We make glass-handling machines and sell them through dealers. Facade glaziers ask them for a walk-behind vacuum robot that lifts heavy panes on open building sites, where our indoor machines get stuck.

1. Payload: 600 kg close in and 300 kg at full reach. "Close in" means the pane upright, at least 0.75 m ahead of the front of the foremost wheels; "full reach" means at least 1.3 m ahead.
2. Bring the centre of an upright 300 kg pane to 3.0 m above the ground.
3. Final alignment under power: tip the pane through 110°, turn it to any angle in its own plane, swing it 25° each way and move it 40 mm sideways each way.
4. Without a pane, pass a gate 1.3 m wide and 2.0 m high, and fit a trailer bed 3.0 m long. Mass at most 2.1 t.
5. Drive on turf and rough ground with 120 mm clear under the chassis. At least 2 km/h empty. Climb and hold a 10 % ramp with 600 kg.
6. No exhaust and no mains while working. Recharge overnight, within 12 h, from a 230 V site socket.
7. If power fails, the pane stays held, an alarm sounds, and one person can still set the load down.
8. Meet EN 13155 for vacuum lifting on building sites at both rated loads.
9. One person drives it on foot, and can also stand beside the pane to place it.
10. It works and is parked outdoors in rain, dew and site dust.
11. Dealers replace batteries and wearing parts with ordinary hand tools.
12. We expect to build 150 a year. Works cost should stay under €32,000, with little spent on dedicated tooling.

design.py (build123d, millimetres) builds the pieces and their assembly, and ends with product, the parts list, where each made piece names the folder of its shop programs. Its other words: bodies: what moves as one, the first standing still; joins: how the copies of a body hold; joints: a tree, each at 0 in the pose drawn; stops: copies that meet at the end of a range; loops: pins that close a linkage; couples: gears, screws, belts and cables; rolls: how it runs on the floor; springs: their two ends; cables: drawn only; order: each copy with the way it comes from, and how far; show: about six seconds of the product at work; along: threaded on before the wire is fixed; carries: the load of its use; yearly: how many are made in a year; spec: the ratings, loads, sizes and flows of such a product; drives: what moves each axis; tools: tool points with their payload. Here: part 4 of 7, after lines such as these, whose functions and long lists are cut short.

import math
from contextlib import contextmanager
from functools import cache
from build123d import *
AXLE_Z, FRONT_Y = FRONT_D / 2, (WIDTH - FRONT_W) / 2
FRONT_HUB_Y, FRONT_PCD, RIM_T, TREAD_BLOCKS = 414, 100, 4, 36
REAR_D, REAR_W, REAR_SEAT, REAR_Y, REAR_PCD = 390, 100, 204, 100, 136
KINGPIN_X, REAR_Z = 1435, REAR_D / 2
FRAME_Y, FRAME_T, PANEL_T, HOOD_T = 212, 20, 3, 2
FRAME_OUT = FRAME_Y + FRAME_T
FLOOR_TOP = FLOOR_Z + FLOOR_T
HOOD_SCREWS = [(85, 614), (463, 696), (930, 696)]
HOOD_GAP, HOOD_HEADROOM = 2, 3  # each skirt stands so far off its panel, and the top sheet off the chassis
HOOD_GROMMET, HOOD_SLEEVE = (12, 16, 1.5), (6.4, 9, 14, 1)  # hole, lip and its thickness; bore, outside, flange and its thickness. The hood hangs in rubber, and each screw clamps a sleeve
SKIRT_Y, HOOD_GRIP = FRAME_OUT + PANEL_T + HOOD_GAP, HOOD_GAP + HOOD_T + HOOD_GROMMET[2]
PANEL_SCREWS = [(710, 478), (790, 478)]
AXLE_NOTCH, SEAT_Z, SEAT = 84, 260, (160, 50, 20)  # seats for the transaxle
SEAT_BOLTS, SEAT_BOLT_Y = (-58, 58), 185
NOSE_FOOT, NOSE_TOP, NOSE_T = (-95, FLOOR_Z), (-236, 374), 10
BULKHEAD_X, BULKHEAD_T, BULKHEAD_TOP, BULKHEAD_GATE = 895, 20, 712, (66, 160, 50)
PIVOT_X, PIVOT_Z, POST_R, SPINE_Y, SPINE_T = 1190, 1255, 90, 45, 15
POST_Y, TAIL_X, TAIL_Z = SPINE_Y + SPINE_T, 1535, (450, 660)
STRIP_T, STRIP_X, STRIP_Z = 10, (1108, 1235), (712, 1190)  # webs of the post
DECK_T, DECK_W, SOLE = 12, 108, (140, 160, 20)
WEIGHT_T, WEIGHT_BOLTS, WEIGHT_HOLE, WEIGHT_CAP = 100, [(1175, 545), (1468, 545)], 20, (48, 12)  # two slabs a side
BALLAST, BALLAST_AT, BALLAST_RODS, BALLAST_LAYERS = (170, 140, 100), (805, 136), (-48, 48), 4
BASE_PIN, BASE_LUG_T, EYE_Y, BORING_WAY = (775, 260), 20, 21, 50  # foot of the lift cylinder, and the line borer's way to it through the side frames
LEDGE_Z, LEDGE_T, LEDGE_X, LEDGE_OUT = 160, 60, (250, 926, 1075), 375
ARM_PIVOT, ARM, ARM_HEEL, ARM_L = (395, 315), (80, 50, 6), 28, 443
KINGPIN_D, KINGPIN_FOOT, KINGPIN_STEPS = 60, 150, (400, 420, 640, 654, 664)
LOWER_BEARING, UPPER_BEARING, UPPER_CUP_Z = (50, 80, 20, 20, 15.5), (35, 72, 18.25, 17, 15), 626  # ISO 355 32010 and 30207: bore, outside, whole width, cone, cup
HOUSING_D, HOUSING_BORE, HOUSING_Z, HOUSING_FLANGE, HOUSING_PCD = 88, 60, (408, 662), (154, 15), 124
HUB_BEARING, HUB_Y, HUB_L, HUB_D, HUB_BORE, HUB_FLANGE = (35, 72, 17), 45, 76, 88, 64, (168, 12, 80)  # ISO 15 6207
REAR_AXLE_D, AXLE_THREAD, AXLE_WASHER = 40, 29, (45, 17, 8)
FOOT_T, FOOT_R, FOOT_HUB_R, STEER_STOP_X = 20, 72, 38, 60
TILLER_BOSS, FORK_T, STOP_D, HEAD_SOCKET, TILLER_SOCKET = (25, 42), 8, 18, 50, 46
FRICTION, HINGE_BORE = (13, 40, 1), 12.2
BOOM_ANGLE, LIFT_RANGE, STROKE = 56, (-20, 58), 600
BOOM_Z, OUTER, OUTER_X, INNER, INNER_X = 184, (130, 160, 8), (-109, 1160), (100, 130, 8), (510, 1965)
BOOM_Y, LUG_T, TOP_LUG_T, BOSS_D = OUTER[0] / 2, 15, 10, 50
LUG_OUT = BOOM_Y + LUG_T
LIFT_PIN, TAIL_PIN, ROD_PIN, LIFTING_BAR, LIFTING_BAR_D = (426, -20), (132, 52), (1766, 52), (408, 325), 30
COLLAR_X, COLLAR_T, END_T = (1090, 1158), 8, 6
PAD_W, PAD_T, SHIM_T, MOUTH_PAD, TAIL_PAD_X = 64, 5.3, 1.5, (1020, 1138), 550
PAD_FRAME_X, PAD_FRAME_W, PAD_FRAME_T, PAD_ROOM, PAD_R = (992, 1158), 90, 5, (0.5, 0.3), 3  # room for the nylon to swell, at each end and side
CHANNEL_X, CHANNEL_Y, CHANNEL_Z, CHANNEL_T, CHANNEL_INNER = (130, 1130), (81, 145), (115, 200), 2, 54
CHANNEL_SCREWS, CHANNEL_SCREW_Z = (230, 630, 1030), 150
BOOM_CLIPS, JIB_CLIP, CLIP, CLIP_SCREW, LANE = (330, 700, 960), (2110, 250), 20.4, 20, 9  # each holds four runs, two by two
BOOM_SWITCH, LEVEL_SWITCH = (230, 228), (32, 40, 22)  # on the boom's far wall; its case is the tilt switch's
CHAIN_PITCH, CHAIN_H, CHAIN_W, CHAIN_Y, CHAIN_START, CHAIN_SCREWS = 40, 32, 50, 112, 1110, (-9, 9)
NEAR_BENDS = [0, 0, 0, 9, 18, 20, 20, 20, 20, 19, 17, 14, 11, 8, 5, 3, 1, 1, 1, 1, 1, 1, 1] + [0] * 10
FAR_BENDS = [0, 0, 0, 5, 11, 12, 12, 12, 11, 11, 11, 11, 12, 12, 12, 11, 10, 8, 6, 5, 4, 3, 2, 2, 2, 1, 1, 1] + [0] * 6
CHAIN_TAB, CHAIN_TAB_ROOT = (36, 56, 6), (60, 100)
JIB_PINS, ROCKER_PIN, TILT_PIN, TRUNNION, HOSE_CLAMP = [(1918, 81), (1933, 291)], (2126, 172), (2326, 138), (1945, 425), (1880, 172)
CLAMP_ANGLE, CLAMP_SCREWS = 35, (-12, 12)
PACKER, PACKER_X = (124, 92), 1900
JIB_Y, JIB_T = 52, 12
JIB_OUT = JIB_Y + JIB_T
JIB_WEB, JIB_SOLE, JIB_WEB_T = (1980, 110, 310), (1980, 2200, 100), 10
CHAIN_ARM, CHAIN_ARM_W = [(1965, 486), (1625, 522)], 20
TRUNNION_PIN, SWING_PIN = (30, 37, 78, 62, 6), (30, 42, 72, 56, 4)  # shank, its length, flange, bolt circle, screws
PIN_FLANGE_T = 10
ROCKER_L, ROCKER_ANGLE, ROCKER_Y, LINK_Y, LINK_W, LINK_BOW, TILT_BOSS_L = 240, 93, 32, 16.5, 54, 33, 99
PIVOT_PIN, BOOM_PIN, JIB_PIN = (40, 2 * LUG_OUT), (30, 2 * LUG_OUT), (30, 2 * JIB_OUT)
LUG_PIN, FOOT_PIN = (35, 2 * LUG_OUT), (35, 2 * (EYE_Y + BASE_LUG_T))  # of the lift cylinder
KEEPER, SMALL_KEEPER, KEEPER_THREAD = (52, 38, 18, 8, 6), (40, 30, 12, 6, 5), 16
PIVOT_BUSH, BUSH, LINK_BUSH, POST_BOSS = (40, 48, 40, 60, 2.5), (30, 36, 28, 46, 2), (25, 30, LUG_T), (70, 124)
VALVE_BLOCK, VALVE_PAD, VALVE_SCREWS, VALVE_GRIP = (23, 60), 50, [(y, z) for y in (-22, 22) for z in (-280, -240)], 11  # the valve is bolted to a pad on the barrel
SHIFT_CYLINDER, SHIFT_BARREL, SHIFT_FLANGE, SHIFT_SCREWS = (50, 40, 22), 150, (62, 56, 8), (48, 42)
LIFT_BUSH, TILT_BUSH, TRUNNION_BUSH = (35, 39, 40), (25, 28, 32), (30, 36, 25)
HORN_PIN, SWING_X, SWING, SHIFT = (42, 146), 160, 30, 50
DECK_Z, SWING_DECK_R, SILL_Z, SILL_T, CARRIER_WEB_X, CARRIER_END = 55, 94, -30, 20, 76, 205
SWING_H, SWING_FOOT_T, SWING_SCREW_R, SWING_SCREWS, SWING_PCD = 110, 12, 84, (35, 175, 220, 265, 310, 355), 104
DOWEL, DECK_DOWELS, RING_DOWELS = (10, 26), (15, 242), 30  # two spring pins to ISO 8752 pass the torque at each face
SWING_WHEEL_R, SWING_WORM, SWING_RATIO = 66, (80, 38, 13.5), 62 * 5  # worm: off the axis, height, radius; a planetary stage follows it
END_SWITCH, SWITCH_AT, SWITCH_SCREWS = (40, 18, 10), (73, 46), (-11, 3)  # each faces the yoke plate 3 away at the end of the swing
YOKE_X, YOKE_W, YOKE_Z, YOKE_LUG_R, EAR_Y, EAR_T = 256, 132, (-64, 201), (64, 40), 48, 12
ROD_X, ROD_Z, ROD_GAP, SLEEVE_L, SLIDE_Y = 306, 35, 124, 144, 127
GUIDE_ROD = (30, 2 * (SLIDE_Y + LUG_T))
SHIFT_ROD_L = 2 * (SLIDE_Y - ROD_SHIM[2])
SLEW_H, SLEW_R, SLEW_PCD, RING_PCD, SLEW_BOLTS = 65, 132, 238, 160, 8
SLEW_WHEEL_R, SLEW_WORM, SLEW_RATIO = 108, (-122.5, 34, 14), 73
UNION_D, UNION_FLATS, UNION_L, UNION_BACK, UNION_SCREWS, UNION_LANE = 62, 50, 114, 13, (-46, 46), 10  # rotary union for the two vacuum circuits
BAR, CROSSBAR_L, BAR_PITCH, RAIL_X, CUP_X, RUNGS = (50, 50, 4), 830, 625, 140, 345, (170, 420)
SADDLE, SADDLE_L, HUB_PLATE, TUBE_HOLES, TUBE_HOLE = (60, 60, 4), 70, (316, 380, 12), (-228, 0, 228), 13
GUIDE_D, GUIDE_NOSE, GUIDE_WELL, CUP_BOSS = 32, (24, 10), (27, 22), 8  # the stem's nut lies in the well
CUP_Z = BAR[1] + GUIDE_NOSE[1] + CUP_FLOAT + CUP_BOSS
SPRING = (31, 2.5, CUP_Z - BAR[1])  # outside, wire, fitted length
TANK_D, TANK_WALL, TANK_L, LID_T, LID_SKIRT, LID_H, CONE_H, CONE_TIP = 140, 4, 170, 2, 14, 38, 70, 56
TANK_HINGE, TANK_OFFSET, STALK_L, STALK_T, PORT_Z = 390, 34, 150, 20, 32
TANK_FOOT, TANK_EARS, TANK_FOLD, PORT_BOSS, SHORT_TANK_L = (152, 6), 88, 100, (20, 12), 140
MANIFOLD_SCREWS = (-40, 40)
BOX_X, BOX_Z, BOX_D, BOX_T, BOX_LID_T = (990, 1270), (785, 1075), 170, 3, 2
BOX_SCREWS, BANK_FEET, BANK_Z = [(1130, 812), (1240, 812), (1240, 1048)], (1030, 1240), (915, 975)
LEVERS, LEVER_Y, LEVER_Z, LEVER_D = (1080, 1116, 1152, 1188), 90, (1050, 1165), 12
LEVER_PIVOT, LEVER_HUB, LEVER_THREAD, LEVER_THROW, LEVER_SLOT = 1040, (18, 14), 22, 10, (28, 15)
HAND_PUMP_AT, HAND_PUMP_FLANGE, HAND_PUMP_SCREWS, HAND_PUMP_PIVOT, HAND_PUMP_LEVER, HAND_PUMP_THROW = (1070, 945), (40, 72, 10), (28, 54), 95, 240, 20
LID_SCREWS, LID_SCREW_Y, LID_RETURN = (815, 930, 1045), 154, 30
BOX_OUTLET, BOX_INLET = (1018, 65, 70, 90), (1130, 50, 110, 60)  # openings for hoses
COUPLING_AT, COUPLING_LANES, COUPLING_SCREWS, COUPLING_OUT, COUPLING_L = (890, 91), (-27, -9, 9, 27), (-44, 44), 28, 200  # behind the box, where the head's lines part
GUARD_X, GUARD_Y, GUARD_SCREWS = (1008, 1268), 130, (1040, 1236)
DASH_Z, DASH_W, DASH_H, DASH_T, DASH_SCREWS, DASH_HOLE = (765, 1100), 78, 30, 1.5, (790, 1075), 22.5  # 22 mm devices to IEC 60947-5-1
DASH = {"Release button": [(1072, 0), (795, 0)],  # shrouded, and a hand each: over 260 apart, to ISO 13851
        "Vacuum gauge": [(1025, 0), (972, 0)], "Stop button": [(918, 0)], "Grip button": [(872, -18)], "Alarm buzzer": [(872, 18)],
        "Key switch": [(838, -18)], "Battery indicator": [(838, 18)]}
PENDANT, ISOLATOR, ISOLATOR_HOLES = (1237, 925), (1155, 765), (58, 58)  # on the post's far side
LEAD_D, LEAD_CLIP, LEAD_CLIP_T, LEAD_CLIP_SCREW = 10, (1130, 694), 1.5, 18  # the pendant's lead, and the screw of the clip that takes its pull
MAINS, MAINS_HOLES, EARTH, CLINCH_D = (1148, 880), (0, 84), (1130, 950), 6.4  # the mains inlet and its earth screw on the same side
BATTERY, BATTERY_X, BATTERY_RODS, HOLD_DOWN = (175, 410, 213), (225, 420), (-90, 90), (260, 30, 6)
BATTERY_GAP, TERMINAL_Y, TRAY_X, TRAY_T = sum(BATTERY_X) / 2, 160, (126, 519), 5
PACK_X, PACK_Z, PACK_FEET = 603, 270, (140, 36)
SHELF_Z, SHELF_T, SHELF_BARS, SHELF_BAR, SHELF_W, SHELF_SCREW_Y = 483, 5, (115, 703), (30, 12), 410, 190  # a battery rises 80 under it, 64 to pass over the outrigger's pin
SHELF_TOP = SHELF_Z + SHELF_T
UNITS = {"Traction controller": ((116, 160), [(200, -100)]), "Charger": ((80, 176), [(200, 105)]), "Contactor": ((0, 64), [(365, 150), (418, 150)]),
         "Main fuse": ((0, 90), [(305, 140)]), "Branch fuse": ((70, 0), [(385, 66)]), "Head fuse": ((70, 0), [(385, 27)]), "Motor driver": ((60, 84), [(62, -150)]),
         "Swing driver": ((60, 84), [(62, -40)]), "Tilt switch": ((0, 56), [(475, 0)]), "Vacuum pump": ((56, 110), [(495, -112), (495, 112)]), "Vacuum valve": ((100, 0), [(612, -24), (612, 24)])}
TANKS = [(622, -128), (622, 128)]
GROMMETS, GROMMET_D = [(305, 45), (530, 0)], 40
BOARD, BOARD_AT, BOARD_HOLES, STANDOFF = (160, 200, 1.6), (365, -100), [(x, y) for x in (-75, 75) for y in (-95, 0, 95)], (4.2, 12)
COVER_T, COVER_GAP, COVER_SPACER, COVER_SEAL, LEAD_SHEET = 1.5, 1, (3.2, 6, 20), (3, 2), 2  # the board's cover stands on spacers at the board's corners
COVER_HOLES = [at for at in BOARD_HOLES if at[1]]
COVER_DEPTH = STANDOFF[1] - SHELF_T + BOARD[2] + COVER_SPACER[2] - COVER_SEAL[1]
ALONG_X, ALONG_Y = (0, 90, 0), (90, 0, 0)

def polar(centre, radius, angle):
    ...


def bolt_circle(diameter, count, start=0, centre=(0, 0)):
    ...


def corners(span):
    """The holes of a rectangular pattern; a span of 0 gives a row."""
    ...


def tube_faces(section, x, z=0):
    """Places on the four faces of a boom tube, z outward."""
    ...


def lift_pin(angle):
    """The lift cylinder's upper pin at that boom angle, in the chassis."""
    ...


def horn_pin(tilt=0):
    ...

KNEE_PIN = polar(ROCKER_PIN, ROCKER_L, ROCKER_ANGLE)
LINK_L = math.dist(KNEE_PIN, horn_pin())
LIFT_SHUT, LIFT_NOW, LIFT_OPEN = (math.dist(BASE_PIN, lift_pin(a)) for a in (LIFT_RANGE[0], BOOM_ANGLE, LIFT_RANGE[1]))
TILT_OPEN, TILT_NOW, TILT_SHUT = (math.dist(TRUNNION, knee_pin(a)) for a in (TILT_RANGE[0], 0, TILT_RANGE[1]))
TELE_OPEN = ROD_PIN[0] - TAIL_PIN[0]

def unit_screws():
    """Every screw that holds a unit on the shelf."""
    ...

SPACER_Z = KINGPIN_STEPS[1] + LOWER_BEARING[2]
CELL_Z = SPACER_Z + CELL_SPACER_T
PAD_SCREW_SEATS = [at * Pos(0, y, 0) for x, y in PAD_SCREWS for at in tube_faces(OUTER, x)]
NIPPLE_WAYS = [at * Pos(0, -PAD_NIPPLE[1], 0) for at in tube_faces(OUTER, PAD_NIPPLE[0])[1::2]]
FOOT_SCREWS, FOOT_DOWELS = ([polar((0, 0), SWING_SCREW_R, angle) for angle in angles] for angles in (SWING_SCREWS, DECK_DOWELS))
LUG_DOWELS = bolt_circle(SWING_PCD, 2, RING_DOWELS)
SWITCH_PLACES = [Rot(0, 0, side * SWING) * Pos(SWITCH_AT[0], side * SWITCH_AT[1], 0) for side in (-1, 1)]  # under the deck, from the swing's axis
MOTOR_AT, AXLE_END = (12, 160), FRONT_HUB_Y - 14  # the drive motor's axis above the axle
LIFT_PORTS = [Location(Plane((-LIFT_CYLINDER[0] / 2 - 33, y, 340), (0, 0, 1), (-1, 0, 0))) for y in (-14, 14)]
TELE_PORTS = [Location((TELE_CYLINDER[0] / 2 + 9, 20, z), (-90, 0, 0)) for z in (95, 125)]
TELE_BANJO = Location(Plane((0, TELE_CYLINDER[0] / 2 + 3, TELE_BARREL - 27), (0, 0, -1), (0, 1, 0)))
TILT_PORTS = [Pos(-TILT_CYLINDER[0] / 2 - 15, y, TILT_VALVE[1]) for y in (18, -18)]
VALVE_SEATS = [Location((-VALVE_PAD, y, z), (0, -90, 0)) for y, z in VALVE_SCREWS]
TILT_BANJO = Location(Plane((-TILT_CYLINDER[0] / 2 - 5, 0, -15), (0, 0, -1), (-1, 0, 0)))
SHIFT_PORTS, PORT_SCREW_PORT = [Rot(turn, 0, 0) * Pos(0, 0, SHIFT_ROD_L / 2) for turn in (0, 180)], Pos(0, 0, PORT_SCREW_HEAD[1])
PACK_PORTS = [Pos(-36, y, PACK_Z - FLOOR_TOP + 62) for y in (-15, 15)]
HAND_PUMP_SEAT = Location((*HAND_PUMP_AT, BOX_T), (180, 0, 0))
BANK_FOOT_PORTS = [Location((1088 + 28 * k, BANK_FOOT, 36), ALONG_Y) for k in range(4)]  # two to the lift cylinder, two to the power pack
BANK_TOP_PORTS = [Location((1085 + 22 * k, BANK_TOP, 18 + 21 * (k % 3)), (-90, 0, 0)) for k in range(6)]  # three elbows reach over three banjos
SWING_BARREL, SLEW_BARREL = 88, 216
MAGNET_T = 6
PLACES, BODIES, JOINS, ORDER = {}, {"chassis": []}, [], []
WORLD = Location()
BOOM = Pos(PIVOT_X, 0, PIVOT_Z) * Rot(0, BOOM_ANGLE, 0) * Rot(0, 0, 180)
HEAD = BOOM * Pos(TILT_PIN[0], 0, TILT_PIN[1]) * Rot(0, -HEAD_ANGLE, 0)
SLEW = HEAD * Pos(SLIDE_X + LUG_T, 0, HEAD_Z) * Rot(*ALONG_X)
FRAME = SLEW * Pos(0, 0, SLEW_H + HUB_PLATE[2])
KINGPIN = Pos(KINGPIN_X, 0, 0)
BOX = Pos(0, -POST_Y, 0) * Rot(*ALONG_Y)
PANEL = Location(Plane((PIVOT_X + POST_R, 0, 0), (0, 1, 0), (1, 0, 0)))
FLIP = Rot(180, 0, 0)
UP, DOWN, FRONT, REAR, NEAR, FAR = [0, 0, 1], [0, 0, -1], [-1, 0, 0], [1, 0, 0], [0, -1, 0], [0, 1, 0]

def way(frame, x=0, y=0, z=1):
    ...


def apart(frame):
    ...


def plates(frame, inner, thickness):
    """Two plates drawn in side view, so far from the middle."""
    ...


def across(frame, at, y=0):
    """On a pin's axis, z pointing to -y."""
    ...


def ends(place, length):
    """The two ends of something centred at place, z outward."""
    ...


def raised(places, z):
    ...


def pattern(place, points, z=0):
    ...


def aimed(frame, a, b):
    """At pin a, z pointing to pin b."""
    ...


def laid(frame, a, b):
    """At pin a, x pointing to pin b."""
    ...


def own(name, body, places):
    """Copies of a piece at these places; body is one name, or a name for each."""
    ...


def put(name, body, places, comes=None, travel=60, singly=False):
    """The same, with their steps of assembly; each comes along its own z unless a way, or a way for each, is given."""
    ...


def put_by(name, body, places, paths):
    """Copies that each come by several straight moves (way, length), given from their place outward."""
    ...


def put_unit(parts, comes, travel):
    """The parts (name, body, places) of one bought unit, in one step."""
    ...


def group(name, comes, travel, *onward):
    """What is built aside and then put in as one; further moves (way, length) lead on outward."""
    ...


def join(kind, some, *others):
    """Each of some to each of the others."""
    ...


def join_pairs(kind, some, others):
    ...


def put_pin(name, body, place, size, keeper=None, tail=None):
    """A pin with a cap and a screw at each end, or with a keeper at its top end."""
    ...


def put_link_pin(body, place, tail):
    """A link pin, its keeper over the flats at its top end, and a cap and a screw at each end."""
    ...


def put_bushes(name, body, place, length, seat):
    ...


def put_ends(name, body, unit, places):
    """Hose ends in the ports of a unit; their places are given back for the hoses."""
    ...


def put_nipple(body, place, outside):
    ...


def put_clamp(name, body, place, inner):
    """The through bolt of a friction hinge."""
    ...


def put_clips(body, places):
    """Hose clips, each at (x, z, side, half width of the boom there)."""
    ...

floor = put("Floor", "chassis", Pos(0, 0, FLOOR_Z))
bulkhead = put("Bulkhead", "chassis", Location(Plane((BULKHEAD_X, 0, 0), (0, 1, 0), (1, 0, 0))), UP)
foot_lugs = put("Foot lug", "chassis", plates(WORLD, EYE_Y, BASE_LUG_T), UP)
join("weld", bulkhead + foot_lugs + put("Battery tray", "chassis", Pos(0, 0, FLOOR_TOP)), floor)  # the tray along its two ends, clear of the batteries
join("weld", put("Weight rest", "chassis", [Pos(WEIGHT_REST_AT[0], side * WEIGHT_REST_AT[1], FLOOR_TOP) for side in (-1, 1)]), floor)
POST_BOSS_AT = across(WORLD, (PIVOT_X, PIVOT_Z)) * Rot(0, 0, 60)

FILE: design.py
with group("post", UP, 60):
    post_boss = put("Post boss", "chassis", POST_BOSS_AT)
    webs = put("Post web", "chassis", [Location((x, 0, sum(STRIP_Z) / 2), ALONG_X) for x in STRIP_X], DOWN)
    webs += put("Tail plate", "chassis", Location((TAIL_X - 6 - STRIP_T, 0, (sum(TAIL_Z) - DECK_T) / 2), ALONG_X))
    spines = put("Spine plate", "chassis", plates(WORLD, SPINE_Y, SPINE_T), apart(WORLD))
    deck = put("Tail deck", "chassis", KINGPIN * Pos(0, 0, TAIL_Z[1] - DECK_T))
    sole = put("Tail sole", "chassis", KINGPIN * Pos(0, 0, TAIL_Z[0] - SOLE[2]), DOWN)
    join("weld", post_boss + webs + deck + sole, spines)  # the sole's seams are dressed flush under the counterweights
join("weld", spines, floor, bulkhead)
frames = put("Side frame", "chassis", plates(WORLD, FRAME_Y, FRAME_T), apart(WORLD))
apron = put("Nose apron", "chassis", laid(WORLD, NOSE_TOP, NOSE_FOOT) * Pos(math.dist(NOSE_TOP, NOSE_FOOT) / 2, 0, 4), FRONT, 120)
seats = put("Axle seat", "chassis", [Rot(0, 0, a) * Pos(0, FRAME_Y - SEAT[1] / 2, SEAT_Z) for a in (180, 0)], UP)
shelf_bars = put("Shelf bar", "chassis", [Pos(x, 0, SHELF_Z - SHELF_BAR[1] / 2) * Rot(0, 0, 90) for x in SHELF_BARS], UP, 300)
ledges = put("Ledge", "chassis", [Pos(0, 0, LEDGE_Z + LEDGE_T / 2) * turn for turn in (FLIP, WORLD)], apart(WORLD))
join("weld", floor + bulkhead + apron + shelf_bars, frames)
join_pairs("weld", seats, frames)
join_pairs("weld", ledges, frames)
ARMS = [Pos(ARM_PIVOT[0], side * ARM_PIVOT[1], LEDGE_Z + LEDGE_T / 2) for side in (-1, 1)]
brackets = put("Outrigger bracket", "chassis", [at * Rot(0, 0, turn) * Rot(0, over, 0) * Pos(0, 0, LEDGE_T / 2) for at, turn in zip(ARMS, (180, 0)) for over in (0, 180)], travel=20)
join_pairs("weld", brackets, ledges)
put_bushes("Pivot bush", "chassis", POST_BOSS_AT, POST_BOSS[1], post_boss)
put_nipple("chassis", POST_BOSS_AT, POST_BOSS[0])
join("glue", put("Gate liner", "chassis", [Pos(BULKHEAD_X, side * sum(BULKHEAD_GATE[:2]) / 2, BULKHEAD_TOP) for side in (-1, 1)]), bulkhead)

# ---- transaxle
AXLE = across(WORLD, (0, AXLE_Z))
FRONT_WHEELS, REAR_WHEELS, SIDES = ["near front wheel", "far front wheel"], ["near rear wheel", "far rear wheel"], ("near", "far")
put_unit([("Transaxle", "chassis", Pos(0, 0, AXLE_Z)), ("Drive motor", "chassis", Location((MOTOR_AT[0], -70, AXLE_Z + MOTOR_AT[1]), (-90, 0, 0))),
          ("Half shaft", FRONT_WHEELS, ends(AXLE, 0))], DOWN, 320)
put("Axle screw", "chassis", [Pos(x, side * SEAT_BOLT_Y, SEAT_Z - 15) * FLIP for x in SEAT_BOLTS for side in (-1, 1)])

# ---- kingpin in its housing, and the twin wheel
REAR_AXLE = across(KINGPIN, (0, REAR_Z))
FLANGE_AT = KINGPIN * Pos(0, 0, TAIL_Z[0] - SOLE[2] - HOUSING_FLANGE[1])
with group("steering", DOWN, 280):
    kingpin = put("Kingpin", "steering", KINGPIN)
    join("weld", put("Rear axle", "steering", REAR_AXLE, travel=200), kingpin)
    seals = put("Lower seal", "chassis", KINGPIN * Pos(0, 0, HOUSING_Z[0] + 1), travel=280)
    races = [KINGPIN * Pos(0, 0, KINGPIN_STEPS[1]), KINGPIN * Pos(0, 0, UPPER_CUP_Z + UPPER_BEARING[2]) * FLIP]
    lower = put_unit([("Lower bearing cone", "steering", races[0]), ("Lower bearing cup", "chassis", races[0])], UP, 280)
    put("Cell spacer", "chassis", KINGPIN * Pos(0, 0, SPACER_Z), travel=270)
    put("Load cell", "chassis", KINGPIN * Pos(0, 0, CELL_Z), travel=260)
    with group("kingpin housing", UP, 290):
        housing = put("Kingpin housing", "chassis", KINGPIN)
        join("weld", put("Kingpin flange", "chassis", FLANGE_AT, DOWN, 30), housing)
    upper = put_unit([("Upper bearing cone", "steering", races[1]), ("Upper bearing cup", "chassis", races[1])], UP, 70)
    put("Kingpin locknut", "steering", races[1] * FLIP, travel=50)
    seals += put("Upper seal", "chassis", KINGPIN * Pos(0, 0, KINGPIN_STEPS[3]), travel=40)
    join("press", seals + [upper[1]], housing)
    join("press", [lower[0]], kingpin)
put("Housing screw", "chassis", [at * FLIP for at in pattern(FLANGE_AT, bolt_circle(HOUSING_PCD, 4, 45))])
put("Steering stop", "chassis", KINGPIN * Pos(STEER_STOP_X, 0, TAIL_Z[1]))
for wheel, hub in zip(REAR_WHEELS, ends(REAR_AXLE, 2 * HUB_Y)):
    with group(wheel + " hub", way(hub), 130):
        barrel = put("Hub barrel", wheel, hub)
        join("weld", put("Hub flange", wheel, hub * Pos(0, 0, HUB_FLANGE[2] - HUB_Y)), barrel)
        for k, seat in enumerate([hub, hub * Pos(0, 0, HUB_L - HUB_BEARING[2])]):
            if k:
                put("Hub spacer", "steering", hub * Pos(0, 0, HUB_L / 2), travel=80)
            rings = put_unit([("Hub bearing inner ring", "steering", seat), ("Hub bearing outer ring", wheel, seat)], way(hub, z=2 * k - 1), 25)
            join("press", rings[1:], barrel)
    put("Axle washer", "steering", hub * Pos(0, 0, HUB_L + AXLE_WASHER[2] / 2), travel=35)
    put("Axle nut", "steering", hub * Pos(0, 0, HUB_L + AXLE_WASHER[2]), travel=35)
    centre = hub * Pos(0, 0, REAR_Y - HUB_Y)
    put_unit([("Rear rim", wheel, centre), ("Rear tyre", wheel, centre)], way(hub), 130)
    put("Wheel bolt, thread lock", wheel, pattern(hub, bolt_circle(REAR_PCD, 5, 10), sum(HUB_FLANGE[1:]) + RIM_T - HUB_Y), travel=30)

# ---- lift cylinder, ballast and counterweights
LIFT = aimed(WORLD, BASE_PIN, lift_pin(BOOM_ANGLE))
LIFT_EYE = LIFT * Pos(0, 0, LIFT_NOW)
put_unit([("Lift barrel", "lift barrel", LIFT), ("Lift rod", "lift rod", LIFT_EYE),
          ("Lift eye bush", ["lift barrel", "lift rod"], [across(at, (0, 0), LIFT_BUSH[2] / 2) for at in (LIFT, LIFT_EYE)])], way(LIFT), 520)
put_pin("Foot pin", "chassis", across(WORLD, BASE_PIN), FOOT_PIN, KEEPER, "foot")
STACKS = [Pos(BALLAST_AT[0], side * BALLAST_AT[1], FLOOR_TOP) for side in (-1, 1)]
STACK_H, STACK_RODS = BALLAST_LAYERS * BALLAST[2], [at for stack in STACKS for at in pattern(stack, [(x, 0) for x in BALLAST_RODS])]
BALLAST_ROD = STACK_H + 40
put("Ballast rod", "chassis", raised(STACK_RODS, STACK_H + 22), travel=30)
for layer in range(BALLAST_LAYERS):
    put("Ballast block", "chassis", raised(STACKS, layer * BALLAST[2]), travel=560)
put("Washer M12", "chassis", raised(STACK_RODS, STACK_H), travel=30)
put("Ballast nut", "chassis", raised(STACK_RODS, STACK_H + 2.5), travel=30)
put_by("Counterweight", "chassis", plates(WORLD, POST_Y, WEIGHT_T), [[(UP, 550), (side, 200)] for side in apart(WORLD)])
put("Outer weight", "chassis", plates(WORLD, POST_Y + WEIGHT_T, WEIGHT_T), apart(WORLD), 200)
WEIGHT_FACES = [at for bolt in WEIGHT_BOLTS for at in ends(across(WORLD, bolt), 2 * (POST_Y + 2 * WEIGHT_T))]
WEIGHT_SCREW = WEIGHT_CAP[1] + 2 * WEIGHT_T + SPINE_T + 3
put("Weight cap", "chassis", WEIGHT_FACES, travel=15)
put("Weight screw", "chassis", raised(WEIGHT_FACES, WEIGHT_CAP[1]), travel=WEIGHT_SCREW + 10)

# ---- power pack, batteries and the shelf with its units
PACK = Pos(PACK_X, 0, FLOOR_TOP)
put("Power pack", "chassis", PACK, travel=560)
put("Pack screw", "chassis", pattern(PACK, corners(PACK_FEET), 8), travel=30)
PACK_ENDS = put_ends("Hose end", "chassis", PACK, PACK_PORTS)
put("Battery", "chassis", [Pos(x, 0, FLOOR_TOP) for x in BATTERY_X], travel=560)
BATTERY_TOP, TIES = FLOOR_TOP + BATTERY[2], [Pos(BATTERY_GAP, y, 0) for y in BATTERY_RODS]
put("Battery rod", "chassis", raised(TIES, BATTERY_TOP + 21), travel=280)
put("Battery bar", "chassis", raised(TIES, BATTERY_TOP), travel=30)
put("Nut M8", "chassis", raised(TIES, BATTERY_TOP + HOLD_DOWN[2]), travel=30)
SHELF = Pos(0, 0, SHELF_TOP)
BOARD_PLACE = Pos(*BOARD_AT, SHELF_Z + STANDOFF[1])


def put_tank(name, length, body, place, base, fitting="Tank fitting"):
    """Shell and lid, welded tight, and the port's fitting."""
    shell = put(name, body, place, travel=30)
    join("weld", shell, base, put("Tank lid", body, place * Pos(0, 0, length + LID_H - LID_SKIRT) * FLIP, way(place), 30))
    port = place * Pos(0, 0, PORT_Z) * Rot(*ALONG_X) * Pos(0, 0, TANK_D / 2 + 4)
    join("weld", put("Port boss", body, port, travel=16), shell)
    put(fitting, body, port, travel=12)


with group("shelf", UP, 300):
    shelf = put("Shelf", "chassis", Pos(0, 0, SHELF_Z))
    join("press", put("Board standoff", "chassis", pattern(BOARD_PLACE, BOARD_HOLES, -STANDOFF[1]), DOWN, 15), shelf)
    join("snap", put("Grommet", "chassis", pattern(SHELF, GROMMETS, -SHELF_T), travel=10), shelf)
    put("Relay board", "chassis", BOARD_PLACE)
    put("Board screw", "chassis", pattern(BOARD_PLACE, [at for at in BOARD_HOLES if not at[1]], BOARD[2]), travel=12)
    put("Cover spacer", "chassis", pattern(BOARD_PLACE, COVER_HOLES, BOARD[2]), travel=30)
    COVER_PLACE = BOARD_PLACE * Pos(0, 0, BOARD[2] + COVER_SPACER[2])
    with group("board cover", UP, 60):
        board_cover = put("Board cover", "chassis", COVER_PLACE)
        join("glue", put("Cover seal", "chassis", COVER_PLACE * Pos(0, 0, -COVER_DEPTH), DOWN, 20), board_cover)
        join("glue", put("Lead membrane", "chassis", COVER_PLACE * Pos(0, 0, COVER_T), travel=20), board_cover)
    put("Cover screw", "chassis", pattern(COVER_PLACE, COVER_HOLES, COVER_T), travel=35)
    for unit_name, (_, spots) in UNITS.items():
        put(unit_name, "chassis", pattern(SHELF, spots))
    for side, spot in zip(SIDES, TANKS):
        with group(side + " tank", UP, 60):
            tank_foot = put("Tank foot", "chassis", SHELF * Pos(*spot, 0) * Rot(0, 0, math.copysign(45, -spot[1])))
            put_tank("Short tank shell", SHORT_TANK_L, "chassis", SHELF * Pos(*spot, TANK_FOOT[1]) * Rot(0, 0, math.copysign(140, -spot[1])), tank_foot)
    put("Unit screw", "chassis", pattern(SHELF, unit_screws(), 6), travel=16)
put("Unit screw", "chassis", pattern(SHELF, [(x, side * SHELF_SCREW_Y) for x in SHELF_BARS for side in (-1, 1)]), travel=16)
LIFT_ENDS = put_ends("Banjo end", "lift barrel", LIFT, LIFT_PORTS)

# ---- valve box, control panel and pendant
LID_NUTS = [BOX * Location((x, z, LID_SCREW_Y), (0, side * 90, 0)) for x, side in zip(BOX_X, (-1, 1)) for z in LID_SCREWS]
GUARD_NUTS = [BOX * Location((x, BOX_Z[0], GUARD_Y - 18), ALONG_Y) for x in GUARD_SCREWS]
COUPLING = BOX * Location(Plane((BOX_X[1], *COUPLING_AT), (0, 0, 1), (1, 0, 0)))
COUPLING_NUTS, LINES = pattern(COUPLING, [(x, 0) for x in COUPLING_SCREWS]), [across(COUPLING, (x, COUPLING_OUT)) for x in COUPLING_LANES]
LEVER_BODIES, LEVER_HUBS = [f"lever {k + 1}" for k in range(len(LEVERS))], [BOX * Location((x, LEVER_PIVOT, LEVER_Y), (-90, 0, 0)) for x in LEVERS]
with group("valve box", NEAR, 60):
    valve_box = put("Valve box", "chassis", BOX)
    join("press", put("Clinch nut", "chassis", [at * FLIP * Pos(0, 0, BOX_T) for at in LID_NUTS + GUARD_NUTS + COUPLING_NUTS], travel=10), valve_box)
    trims = put("Outlet trim", "chassis", BOX * Location(Plane((BOX_X[1], *BOX_OUTLET[:2]), (0, 1, 0), (1, 0, 0))), travel=10)
    join("snap", trims + put("Inlet trim", "chassis", BOX * Location((BOX_INLET[0], BOX_Z[0], BOX_INLET[1]), ALONG_Y), travel=10), valve_box)
    with group("valve bank", way(BOX), 190):
        put_unit([("Valve bank", "chassis", BOX), ("Lever hub", LEVER_BODIES, LEVER_HUBS)], way(BOX), 30)
        BANK_ENDS = put_ends("Hose end", "chassis", BOX, BANK_FOOT_PORTS)
        BANK_BANJOS = put_ends("Banjo end", "chassis", BOX, BANK_TOP_PORTS[3:])
        BANK_ELBOWS = put_ends("Hose elbow", "chassis", BOX, BANK_TOP_PORTS[:3])
    put("Bank screw", "chassis", pattern(BOX, [(BANK_FEET[0], z) for z in BANK_Z], BOX_T + 8), travel=30)
    put("Nut M8", "chassis", [at * FLIP for at in pattern(BOX, [(BANK_FEET[0], z) for z in BANK_Z])], travel=20)
    put("Lever nut", LEVER_BODIES, raised(LEVER_HUBS, LEVER_HUB[1]), way(BOX), 100)
    put("Valve lever", LEVER_BODIES, raised(LEVER_HUBS, LEVER_HUB[1]))
    put("Hose guard", "chassis", BOX, DOWN, 30)
    put("Sheet screw, thread lock", "chassis", raised(GUARD_NUTS, BOX_LID_T), travel=14)
    put_unit([("Coupling block", "chassis", COUPLING), ("Line coupling", "chassis", LINES)], REAR, 30)
    put("Unit screw", "chassis", raised(COUPLING_NUTS, 6), travel=16)
put("Box screw, thread lock", "chassis", pattern(BOX, BOX_SCREWS, BOX_T), travel=200)
put("Bank screw", "chassis", pattern(BOX, [(BANK_FEET[1], z) for z in BANK_Z], BOX_T + 8), travel=200)
HAND_PUMP = BOX * HAND_PUMP_SEAT
PUMP_LEVER = HAND_PUMP * Pos(0, 0, HAND_PUMP_PIVOT) * Rot(-HAND_PUMP_THROW, 0, 0)
put_unit([("Hand pump", "chassis", HAND_PUMP), ("Pump lever", "pump lever", PUMP_LEVER)], FAR, 140)
put("Flange screw", "chassis", pattern(HAND_PUMP, corners(HAND_PUMP_SCREWS), HAND_PUMP_FLANGE[2]), travel=25)
put("Valve box lid", "chassis", BOX)
put("Sheet screw, thread lock", "chassis", raised(LID_NUTS, BOX_LID_T), travel=14)
with group("control panel", REAR, 60):
    put("Control panel", "chassis", PANEL)
    for device, spots in DASH.items():
        put(device, "chassis", pattern(PANEL, [(y, z) for z, y in spots], DASH_H), travel=45)
        put("Panel nut", "chassis", [at * FLIP for at in pattern(PANEL, [(y, z) for z, y in spots], DASH_H - DASH_T)], travel=45)
put("Sheet screw, thread lock", "chassis", pattern(PANEL, [(side * (POST_Y - SPINE_T / 2), z) for side in (-1, 1) for z in DASH_SCREWS], DASH_T), travel=14)
ISOLATOR_AT = Location((ISOLATOR[0], POST_Y, ISOLATOR[1]), (-90, 0, 0))
put("Isolator", "chassis", ISOLATOR_AT)
put("Unit screw", "chassis", pattern(ISOLATOR_AT, corners(ISOLATOR_HOLES), 6), travel=16)
MAINS_AT = Location((MAINS[0], POST_Y, MAINS[1]), (-90, 0, 0))
put("Charging inlet", "chassis", MAINS_AT)
put("Unit screw", "chassis", pattern(MAINS_AT, corners(MAINS_HOLES), 6), travel=16)
POST_EARTH = Location((EARTH[0], POST_Y, EARTH[1]), (-90, 0, 0))
put("Earth lug", "chassis", POST_EARTH, travel=10)
put("Sheet screw, thread lock", "chassis", POST_EARTH * Pos(0, 0, 1), travel=14)
LEAD_CLIP_AT = Location((LEAD_CLIP[0], POST_Y, LEAD_CLIP[1]), (-90, 0, 0))
put("Lead clip", "chassis", LEAD_CLIP_AT, travel=15)
put("Sheet screw, thread lock", "chassis", LEAD_CLIP_AT * Pos(0, 0, LEAD_CLIP_T), travel=14)
PENDANT_AT = Location((PENDANT[0], POST_Y + MAGNET_T, PENDANT[1]), (-90, 0, 180))
with group("pendant", FAR, 60):
    pendant = put("Pendant", "chassis", PENDANT_AT)
    magnets = put("Magnet", "chassis", pattern(PENDANT_AT, corners((0, 170)), -MAGNET_T), NEAR)
    join("glue", magnets, pendant)
join("magnet", magnets, spines[1:])

# ---- the boom, built on a bench
AHEAD, ABOVE, BELOW = way(BOOM, 1, 0, 0), way(BOOM), way(BOOM, z=-1)
TUBES = BOOM * Pos(0, 0, BOOM_Z)
TELESCOPE = aimed(BOOM, TAIL_PIN, ROD_PIN)


def chain(side, bends):
    """The place of each link: from the channel's mouth back, up and forward to the nose."""
    at, angle, links = (CHAIN_START, CHANNEL_Z[0] + CHANNEL_T + CHAIN_H / 2), 180, []
    for bend in bends:
        angle -= bend
        links.append(BOOM * Pos(at[0], side * CHAIN_Y, at[1]) * Rot(0, -angle, 0) * FLIP)
        at = polar(at, CHAIN_PITCH, angle)
    return links


BENDS, TAB_ROOTS = {"near": NEAR_BENDS, "far": FAR_BENDS}, {"near": LUG_OUT, "far": JIB_OUT + LUG_T}
CHAINS = {"near": chain(1, NEAR_BENDS), "far": chain(-1, FAR_BENDS)}


def tab_place(side):
    """The tab over a chain's last link, its root toward the boom."""
    return CHAINS[side][-1] * Pos(CHAIN_PITCH / 2, 0, -(CHAIN_H + CHAIN_TAB[2]) / 2) * (WORLD if side == "far" else FLIP) * Pos(0, TAB_ROOTS[side] - CHAIN_Y, 0)


def put_lugs(name, body, pin_at, carriers, boss_name="Eye boss"):
    """Two plates with a boss on the inside of each, for a cylinder's eye."""
    for side, place, seat, comes, carrier in zip((-1, 1), plates(BOOM, BOOM_Y, LUG_T), ends(across(BOOM, pin_at), BOOM_Y + EYE_Y), apart(BOOM), carriers):
        with group(f"{name.lower()} {(side + 3) // 2}", comes, 90):
            lug = put(name, body, place)
            join("weld", put(boss_name, body, seat, [-v for v in comes]), lug)
        join("weld", lug, [carrier])


with group("boom", UP, 300):
    outer = put("Outer boom", "boom", TUBES)
    join("weld", put("Boom end", "boom", TUBES * Location((OUTER_X[0], 0, 0), (0, -90, 0))), outer)
    join("weld", put("Collar half", "boom", [TUBES * Pos(COLLAR_X[0], 0, 0) * turn for turn in (WORLD, FLIP)], travel=100), outer)
    put_lugs("Boom cheek", "boom", TAIL_PIN, outer * 2)
    put_lugs("Lift lug", "boom", LIFT_PIN, outer * 2, "Lift boss")
    top_lugs = put("Top lug", "boom", plates(BOOM, BOOM_Y, TOP_LUG_T), apart(BOOM))
    join("weld", top_lugs, outer, put("Lifting bar", "boom", across(BOOM, LIFTING_BAR), ABOVE, 80))
    put_unit([("Telescope barrel", "boom", TELESCOPE), ("Telescope rod", "inner boom", TELESCOPE * Pos(0, 0, TELE_OPEN))], AHEAD, 520)
    put_pin("Boom pin", "boom", across(BOOM, TAIL_PIN), BOOM_PIN)
    TELE_ENDS = put_ends("Hose end", "boom", TELESCOPE, TELE_PORTS)
    put_ends("Banjo end", "boom", TELESCOPE, [TELE_BANJO])
    with group("inner boom", AHEAD, 680):
        inner = put("Inner boom", "inner boom", TUBES)
        packers = put("Nose packer", "inner boom", ends(across(BOOM, (PACKER_X, BOOM_Z)), INNER[0]))
        join("weld", packers, inner)
        put_lugs("Nose plate", "inner boom", ROD_PIN, packers)
        join("weld", put("Chain tab", "inner boom", tab_place("near"), NEAR), ["Nose plate-2"])
        TAIL_PADS = [TUBES * at for at in tube_faces(INNER, TAIL_PAD_X)]
        put("Tail shim", "inner boom", TAIL_PADS, travel=20)
        join("press", put("Tail pad", "inner boom", raised(TAIL_PADS, SHIM_T), travel=20), inner)
    for k, wall in enumerate(TUBES * at * Pos(0, 0, -OUTER[2]) for at in tube_faces(OUTER, 0)):
        with group(f"mouth pad {k + 1}", AHEAD, 200, (way(wall), 8), (way(wall, 0, 1, 0), 160)):
            put("Pad frame", "boom", wall * Pos(0, 0, -PAD_FRAME_T))
            put("Mouth pad", "boom", wall * Pos(0, 0, -SHIM_T - PAD_T), travel=10)
            put("Mouth shim", "boom", wall * Pos(0, 0, -SHIM_T), travel=10)
    put("Pad screw, thread lock", "boom", [TUBES * at for at in PAD_SCREW_SEATS], travel=20)
    put("Grease nipple", "boom", [TUBES * at * Pos(0, 0, COLLAR_T) for at in NIPPLE_WAYS], travel=12)
    put_clips("boom", [(x, BOOM_Z, side, BOOM_Y) for x in BOOM_CLIPS for side in (-1, 1)])
    put_pin("Boom pin", "inner boom", across(BOOM, ROD_PIN), BOOM_PIN)
    CHANNEL_AXES = [across(BOOM, (x, CHANNEL_SCREW_Z)) for x in CHANNEL_SCREWS]
    put("Channel spacer", "boom", [at for axis in CHANNEL_AXES for at in ends(axis, BOOM_Y + CHANNEL_Y[0])], travel=20)
    put("Chain channel", "boom", [BOOM * Pos(sum(CHANNEL_X) / 2, 0, 0) * Rot(0, 0, a) for a in (180, 0)], apart(BOOM))
    CHANNEL_HEADS = [at for axis in CHANNEL_AXES for at in ends(axis, 2 * (CHANNEL_Y[0] + CHANNEL_T))]
    put_by("Channel screw", "boom", CHANNEL_HEADS, [[(way(at), 28), (ABOVE, 260)] for at in CHANNEL_HEADS])
    BOOM_SWITCH_AT = across(BOOM, BOOM_SWITCH, -BOOM_Y) * Rot(0, 0, 90)
    put("Boom switch", "boom", BOOM_SWITCH_AT, travel=30)
    put("Unit screw", "boom", pattern(BOOM_SWITCH_AT, corners(UNITS["Tilt switch"][0]), 6), travel=16)
put_pin("Pivot pin", "boom", across(BOOM, (0, 0)), PIVOT_PIN, KEEPER, "pivot")
put_pin("Lift pin", "boom", across(BOOM, LIFT_PIN), LUG_PIN, KEEPER, "lift")

# ---- jib, tilt cylinder and rocker
with group("jib", AHEAD, 480):
    jib_webs = put("Jib web", "inner boom", BOOM * Location((JIB_WEB[0], 0, (JIB_WEB[1] + JIB_WEB[2]) / 2), ALONG_X))
    jib_webs += put("Jib sole", "inner boom", BOOM * Pos((JIB_SOLE[0] + JIB_SOLE[1]) / 2, 0, JIB_SOLE[2]), BELOW)
    jib_cheeks = put("Jib cheek", "inner boom", plates(BOOM, JIB_Y, JIB_T), apart(BOOM))
    chain_arm = put("Chain arm", "inner boom", plates(laid(BOOM, *CHAIN_ARM), JIB_OUT, LUG_T)[0], FAR)
    join("weld", jib_webs, jib_cheeks)
    join("weld", chain_arm, jib_cheeks[:1], put("Chain tab", "inner boom", tab_place("far"), FAR))
for at in JIB_PINS:
    put_pin("Boom pin", "inner boom", across(BOOM, at), BOOM_PIN)
TILT = aimed(BOOM, TRUNNION, KNEE_PIN)
TILT_EYE = TILT * Pos(0, 0, TILT_NOW)
put_unit([("Tilt barrel", "tilt barrel", TILT), ("Tilt valve", "tilt barrel", TILT), ("Tilt rod", "tilt rod", TILT_EYE), ("Tilt eye bush", "tilt rod", across(TILT_EYE, (0, 0), TILT_BUSH[2] / 2)),
          ("Trunnion bush", "tilt barrel", ends(across(TILT, (0, 0)), 2 * (JIB_Y - TRUNNION_BUSH[2]) - 1))], ABOVE, 160)
put("Flange screw", "tilt barrel", [TILT * at * Pos(0, 0, VALVE_GRIP) for at in VALVE_SEATS], travel=35)
TILT_ENDS = put_ends("Hose end", "tilt barrel", TILT, TILT_PORTS)
put_ends("Banjo end", "tilt barrel", TILT, [TILT_BANJO])
put("Trunnion pin", "inner boom", ends(across(BOOM, TRUNNION), 2 * JIB_OUT), travel=35)
put("Flange screw", "inner boom", [at for face in ends(across(BOOM, TRUNNION), 2 * JIB_OUT) for at in pattern(face, bolt_circle(*TRUNNION_PIN[3:]), PIN_FLANGE_T)], travel=25)
put("Grease nipple", "inner boom", raised(PLACES["Trunnion pin"], PIN_FLANGE_T), travel=12)
ROCKER = laid(BOOM, ROCKER_PIN, KNEE_PIN)
with group("rocker", way(BOOM, 1, 0, 1), 260):
    rocker_boss = put("Tilt boss", "rocker", across(ROCKER, (0, 0)) * Rot(0, 0, -50))
    join("weld", put("Rocker plate", "rocker", plates(ROCKER, ROCKER_Y, LUG_T), apart(BOOM)), rocker_boss)
    put_bushes("Flanged bush", "rocker", across(ROCKER, (0, 0)), TILT_BOSS_L, rocker_boss)
    put_nipple("rocker", PLACES["Tilt boss"][-1], BOSS_D)
put_pin("Jib pin", "inner boom", across(BOOM, ROCKER_PIN), JIB_PIN, SMALL_KEEPER, "jib")

# ---- carrier, links and swing drive
OUTWARD, INWARD, TOPSIDE = way(HEAD, 1, 0, 0), way(HEAD, -1, 0, 0), way(HEAD)
SWING_AT = HEAD * Pos(SWING_X, 0, DECK_Z + LUG_T)
SWING_WORM_AT = SWING_AT * Pos(0, *SWING_WORM[:2])

with group("carrier", OUTWARD, 160):
    carrier_boss = put("Tilt boss", "carrier", across(HEAD, (0, 0)) * Rot(0, 0, -90))
    sill = put("Carrier sill", "carrier", HEAD * Pos(SWING_X, 0, SILL_Z))
    carrier_web = put("Carrier web", "carrier", HEAD * Location((CARRIER_WEB_X, 0, (DECK_Z + SILL_Z + SILL_T) / 2), ALONG_X), TOPSIDE)
    carrier_sides = put("Carrier side", "carrier", plates(HEAD, ROCKER_Y, LUG_T), apart(HEAD))
    join("weld", carrier_sides, carrier_boss, sill, carrier_web, put("Carrier deck", "carrier", HEAD * Pos(SWING_X, 0, DECK_Z), travel=130))
    put_bushes("Flanged bush", "carrier", across(HEAD, (0, 0)), TILT_BOSS_L, carrier_boss)
    join("press", put("Swing bush", "carrier", HEAD * Pos(SWING_X, 0, SILL_Z) * FLIP, travel=35), sill)
    put_nipple("carrier", PLACES["Tilt boss"][-1], BOSS_D)
    put_unit([("Swing housing", "carrier", SWING_AT), ("Swing ring", "yoke", SWING_AT), ("Swing worm", "swing worm", SWING_WORM_AT * Rot(*ALONG_X)),
              ("Swing gearmotor", "carrier", SWING_WORM_AT * Pos(-SWING_BARREL / 2, 0, 0))], TOPSIDE, 130)
    join("press", put("Swing dowel", "carrier", pattern(SWING_AT, FOOT_DOWELS, SWING_FOOT_T - DOWEL[1]), travel=30), ["Carrier deck-1"])
    put("Drive screw", "carrier", pattern(SWING_AT, FOOT_SCREWS, SWING_FOOT_T), travel=30)
    SWITCHES = [HEAD * Pos(SWING_X, 0, DECK_Z) * at for at in SWITCH_PLACES]
    put("End switch", "carrier", SWITCHES, way(HEAD, z=-1), 15)
    put("Switch screw", "carrier", [screw * FLIP for at in SWITCHES for screw in pattern(at, [(x, 0) for x in SWITCH_SCREWS], -END_SWITCH[2])], travel=24)
put_pin("Jib pin", "inner boom", across(BOOM, TILT_PIN), JIB_PIN, SMALL_KEEPER, "jib")
LINK = laid(BOOM, KNEE_PIN, horn_pin())
for k, place in enumerate(plates(LINK, LINK_Y, LUG_T)):
    with group(f"link {k + 1}", way(LINK, -2, 0, 5), 120):
        link = put("Tilt link", "links", place)
        join("press", put("Link bush", "links", pattern(place, [(0, 0), (LINK_L, 0)], LUG_T / 2), travel=20), link)
put("Link spacer", "links", across(BOOM, horn_pin()), ABOVE)
put_link_pin("rocker", across(ROCKER, (ROCKER_L, 0)), "knee")
put_link_pin("carrier", across(HEAD, HORN_PIN), "horn")

# ---- yoke, side shift and slewing drive
RODS = [across(HEAD, (ROD_X, ROD_Z + z)) for _, z in corners((0, ROD_GAP))]
SHIFT_AT = across(HEAD, (ROD_X, ROD_Z))
LOWER_LUG = HEAD * Pos(SWING_X, 0, SILL_Z - BUSH[4] - 1 - LUG_T)
with group("yoke", OUTWARD, 200):
    yoke_plate = put("Yoke plate", "yoke", HEAD * Location((YOKE_X, 0, sum(YOKE_Z) / 2), ALONG_X))
    yoke_lugs = put("Upper yoke lug", "yoke", SWING_AT * Pos(0, 0, SWING_H), INWARD) + put("Lower yoke lug", "yoke", LOWER_LUG, INWARD)
    ears = put("Yoke ear", "yoke", plates(HEAD * Pos(ROD_X, 0, ROD_Z), EAR_Y, EAR_T), OUTWARD)
    sleeves = put("Guide sleeve", "yoke", [rod * Rot(0, 0, a) for rod, a in zip(RODS, (-90, 90))], travel=160)
    join("weld", yoke_lugs + ears, yoke_plate)
    join("weld", sleeves, ears)
    for rod, sleeve, place in zip(RODS, sleeves, PLACES["Guide sleeve"]):
        put_bushes("Flanged bush", "yoke", rod, SLEEVE_L, [sleeve])
        put_nipple("yoke", place, BOSS_D)
    put_unit([("Shift barrel", "yoke", SHIFT_AT), ("Shift rod", "slide", SHIFT_AT)], way(SHIFT_AT), 210)
    put("Flange screw", "yoke", pattern(SHIFT_AT, corners(SHIFT_SCREWS), EAR_Y + EAR_T + SHIFT_FLANGE[2]), travel=25)
LUG_FACES = [LOWER_LUG * FLIP, SWING_AT * Pos(0, 0, SWING_H + LUG_T)]
put("Swing pin", "yoke", LUG_FACES, travel=50)
put("Flange screw", "yoke", [at for face in LUG_FACES for at in pattern(face, bolt_circle(*SWING_PIN[3:]), PIN_FLANGE_T)], travel=25)
join("press", put("Swing dowel", "yoke", pattern(LUG_FACES[1], LUG_DOWELS, -DOWEL[1]), travel=30), yoke_lugs[:1])
put("Ring screw", "yoke", pattern(LUG_FACES[1], bolt_circle(SWING_PCD, 6)), travel=35)
SLEW_BODY = SLEW * Rot(0, 0, 90)
SLEW_WORM_AT = SLEW_BODY * Pos(0, *SLEW_WORM[:2])
with group("slide", OUTWARD, 100):
    slide_plate = put("Slide plate", "slide", SLEW * Pos(0, 0, -LUG_T))
    join("weld", put("Slide end", "slide", plates(HEAD, SLIDE_Y, LUG_T), INWARD), slide_plate)
    put_unit([("Slewing housing", "slide", SLEW_BODY), ("Slewing ring", "cup frame", SLEW), ("Slewing worm", "slewing worm", SLEW_WORM_AT * Rot(*ALONG_X)),
              ("Slewing gearmotor", "slide", SLEW_WORM_AT * Pos(-SLEW_BARREL / 2, 0, 0) * Rot(*ALONG_Y))], OUTWARD, 60)
    put("Ring screw", "slide", [at * FLIP for at in pattern(SLEW, bolt_circle(SLEW_PCD, SLEW_BOLTS, 22.5), -LUG_T)], travel=35)
    put_unit([("Union stem", "slide", SLEW), ("Union sleeve", "cup frame", SLEW)], INWARD, 140)
    put("Unit screw", "slide", [at * FLIP for at in pattern(SLEW, [(0, y) for y in UNION_SCREWS], -LUG_T - 4)], travel=16)
for rod in RODS:
    put_pin("Guide rod", "slide", rod, GUIDE_ROD)
put("Rod shim", "slide", ends(SHIFT_AT, SHIFT_ROD_L), INWARD, 50)
put("Port screw", "slide", ends(SHIFT_AT, GUIDE_ROD[1]), travel=35)
SHIFT_ENDS = [put_ends("Banjo end", "slide", at, [PORT_SCREW_PORT * Rot(0, 0, turn)])[0] for at, turn in zip(PLACES["Port screw"], (90, -90))]

# ---- cup frame, cups and the tank at its edge
BARS, LENGTHWISE = FRAME * Pos(0, 0, BAR[1] / 2), Rot(0, 0, 90)
CUPS = [(x, y) for y in (-BAR_PITCH, 0, BAR_PITCH) for x in (-CUP_X, CUP_X)]
TANK_PIN = across(FRAME, (-RAIL_X - BAR[0] / 2 - TANK_OFFSET, BAR[1] / 2), TANK_HINGE)
TRAPS, MANIFOLDS = ([BARS * Rot(0, 0, a) * Pos(0, y - BAR[0] / 2, 0) * Rot(*ALONG_Y) for a in (0, 180)] for y in RUNGS)
with group("cup frame", OUTWARD, 60):
    rails = put("Frame rail", "cup frame", [BARS * Pos(x, 0, 0) * LENGTHWISE for x in (-RAIL_X, RAIL_X)])
    rungs = put("Frame rung", "cup frame", [BARS * Rot(0, 0, a) * Pos(0, y, 0) for y in RUNGS for a in (0, 180)])
    middle_arms = put("Middle arm", "cup frame", [BARS * Rot(0, 0, a) for a in (180, 0)])
    saddles = put("Bar saddle", "cup frame", pattern(BARS, [(x, y) for x in (-RAIL_X, RAIL_X) for y in (-BAR_PITCH, BAR_PITCH)], (SADDLE[1] - BAR[1]) / 2 - SADDLE[2]), travel=70)
    crossbars = put("Crossbar", "cup frame", pattern(BARS, [(0, -BAR_PITCH), (0, BAR_PITCH)]), way(FRAME, 1, 0, 0), 620)
    join("weld", rails, rungs, put("Hub plate", "cup frame", FRAME * Pos(0, 0, -HUB_PLATE[2]), INWARD))
    join_pairs("weld", middle_arms, rails)
    join_pairs("weld", saddles, rails)
    strap_eyes = put("Strap eye", "cup frame", [FRAME * Pos(x, y, -SADDLE[2]) * Rot(0, 0, 90 - math.copysign(90, y)) for x in (-RAIL_X, RAIL_X) for y in (-BAR_PITCH, BAR_PITCH)], INWARD)
    join_pairs("weld", strap_eyes, saddles)
    join_pairs("weld", saddles[::2] + saddles[1::2], crossbars)
    join_pairs("weld", put("Cup guide", "cup frame", pattern(FRAME, CUPS), travel=60), [crossbars[0]] * 2 + middle_arms + [crossbars[1]] * 2)
    join("weld", put("Tank lug", "cup frame", raised([TANK_PIN], STALK_T / 2 + FRICTION[2]) + raised([TANK_PIN], -STALK_T / 2 - FRICTION[2] - FORK_T), way(FRAME, -1, 0, 0)), rails[:1])
put("Hub screw", "cup frame", pattern(FRAME, bolt_circle(RING_PCD, SLEW_BOLTS, 22.5)), travel=35)
put("Cup spring", "cup frame", pattern(FRAME, CUPS, CUP_Z - SPRING[2]), travel=30)
CUP_PLACES, CUP_BODIES = [FRAME * Pos(x, y, CUP_Z) * Rot(0, 0, 180 * (x > 0)) for x, y in CUPS], [f"cup {k + 1}" for k in range(len(CUPS))]
for cup, place in zip(CUP_BODIES, CUP_PLACES):
    with group(cup, OUTWARD, 110):
        put_unit([("Cup plate", cup, place), ("Cup seal", cup, place)], OUTWARD, 30)
        put("Cup stem", cup, place * Pos(0, 0, -CUP_BOSS), INWARD, 35)
STEM_TAILS = [at * FLIP for at in pattern(FRAME, CUPS, GUIDE_WELL[1])]
stem_washers = put("Washer M12", CUP_BODIES, STEM_TAILS, travel=25)
put("Stem nut", CUP_BODIES, raised(STEM_TAILS, 2.5), travel=25)
plugs = put("Tube plug", "cup frame", [BARS * Location((math.copysign(CROSSBAR_L / 2, x), y, 0), (0, math.copysign(90, x), 0)) for x, y in CUPS], travel=20)
join_pairs("press", plugs, [crossbars[0]] * 2 + middle_arms + [crossbars[1]] * 2)
put("Vacuum manifold", "cup frame", MANIFOLDS, travel=20)
put("Water trap", "cup frame", TRAPS, travel=20)
put("Manifold screw", "cup frame", [at for block in MANIFOLDS + TRAPS for at in pattern(block, [(x, 0) for x in MANIFOLD_SCREWS], 20)], travel=30)
TANK_AT = TANK_PIN * Pos(0, STALK_L + LID_T / 2, 0) * Rot(-90, 0, 0)
with group("frame tank", way(FRAME, -1, 0, 0), 70):
    stalk = put("Tank stalk", "frame tank", TANK_PIN)
    cone = put("Tank cone", "frame tank", TANK_AT)
    join("weld", stalk, cone)
    put_tank("Tank shell", TANK_L, "frame tank", TANK_AT * Pos(0, 0, CONE_H + 10) * Rot(0, 0, -90), cone, "Tank valve")
tank_washers = put("Friction washer", "cup frame", ends(TANK_PIN, STALK_T), way(FRAME, -1, 0, 0))
put_clamp("Tank bolt", "cup frame", TANK_PIN, STALK_T)

# ---- cable chains
for side, links in CHAINS.items():
    for body, end, shift in (("boom", links[0], 0), ("inner boom", links[-1], TAB_ROOTS[side] - LUG_OUT)):
        put("Chain end", body, end)
        put("Sheet screw, thread lock", body, pattern(end, [(CHAIN_PITCH / 2, y + shift) for y in CHAIN_SCREWS], 3 - CHAIN_H / 2), travel=200)
    put("Nut M5", "boom", [at * FLIP for at in pattern(links[0], [(CHAIN_PITCH / 2, y) for y in CHAIN_SCREWS], -CHAIN_H / 2 - CHANNEL_T)], travel=10)
    threaded = own("Chain link", [f"{side} link {k}" for k in range(1, len(links) - 1)], links[1:-1])
    ORDER += [{"put": threaded[k::2], "in_place": "threaded"} for k in (0, 1)]
put_clips("inner boom", [(*JIB_CLIP, side, JIB_OUT) for side in (-1, 1)])
CLAMP_AT = ends(across(BOOM, HOSE_CLAMP), 2 * LUG_OUT)[1] * Rot(0, 0, CLAMP_ANGLE)
put("Hose clamp", "inner boom", CLAMP_AT, travel=20)
put("Clamp screw", "inner boom", pattern(CLAMP_AT, [(x, 0) for x in CLAMP_SCREWS], 22), travel=40)

# ---- covers, outriggers, front wheels and tiller
put("Side panel", "chassis", plates(WORLD, FRAME_OUT, PANEL_T), UP, 30)
put("Panel screw", "chassis", [at for screw in PANEL_SCREWS for at in ends(across(WORLD, screw), 2 * (FRAME_OUT + PANEL_T))], travel=20)
HOOD_SEATS = [at for screw in HOOD_SCREWS for at in ends(across(WORLD, screw), 2 * (FRAME_OUT + PANEL_T))]
with group("hood", [-1, 0, 0.15], 400):
    hood = put("Hood", "chassis", WORLD)
    skirts = put("Hood skirt", "chassis", plates(WORLD, SKIRT_Y, HOOD_T), apart(WORLD))
    join("weld", skirts, hood, put("Nose cover", "chassis", WORLD))
    join("snap", put("Slot trim", "chassis", WORLD, REAR, 380), hood)
    join_pairs("snap", put("Hood grommet", "chassis", raised(HOOD_SEATS, HOOD_GAP + HOOD_T), travel=10), skirts * len(HOOD_SCREWS))
put("Hood sleeve", "chassis", HOOD_SEATS, travel=10)
put("Hood screw", "chassis", raised(HOOD_SEATS, HOOD_GRIP + HOOD_SLEEVE[3]), travel=30)
SPIGOTS = [at * Location((ARM_L, 0, 0), ALONG_X) for at in ARMS]
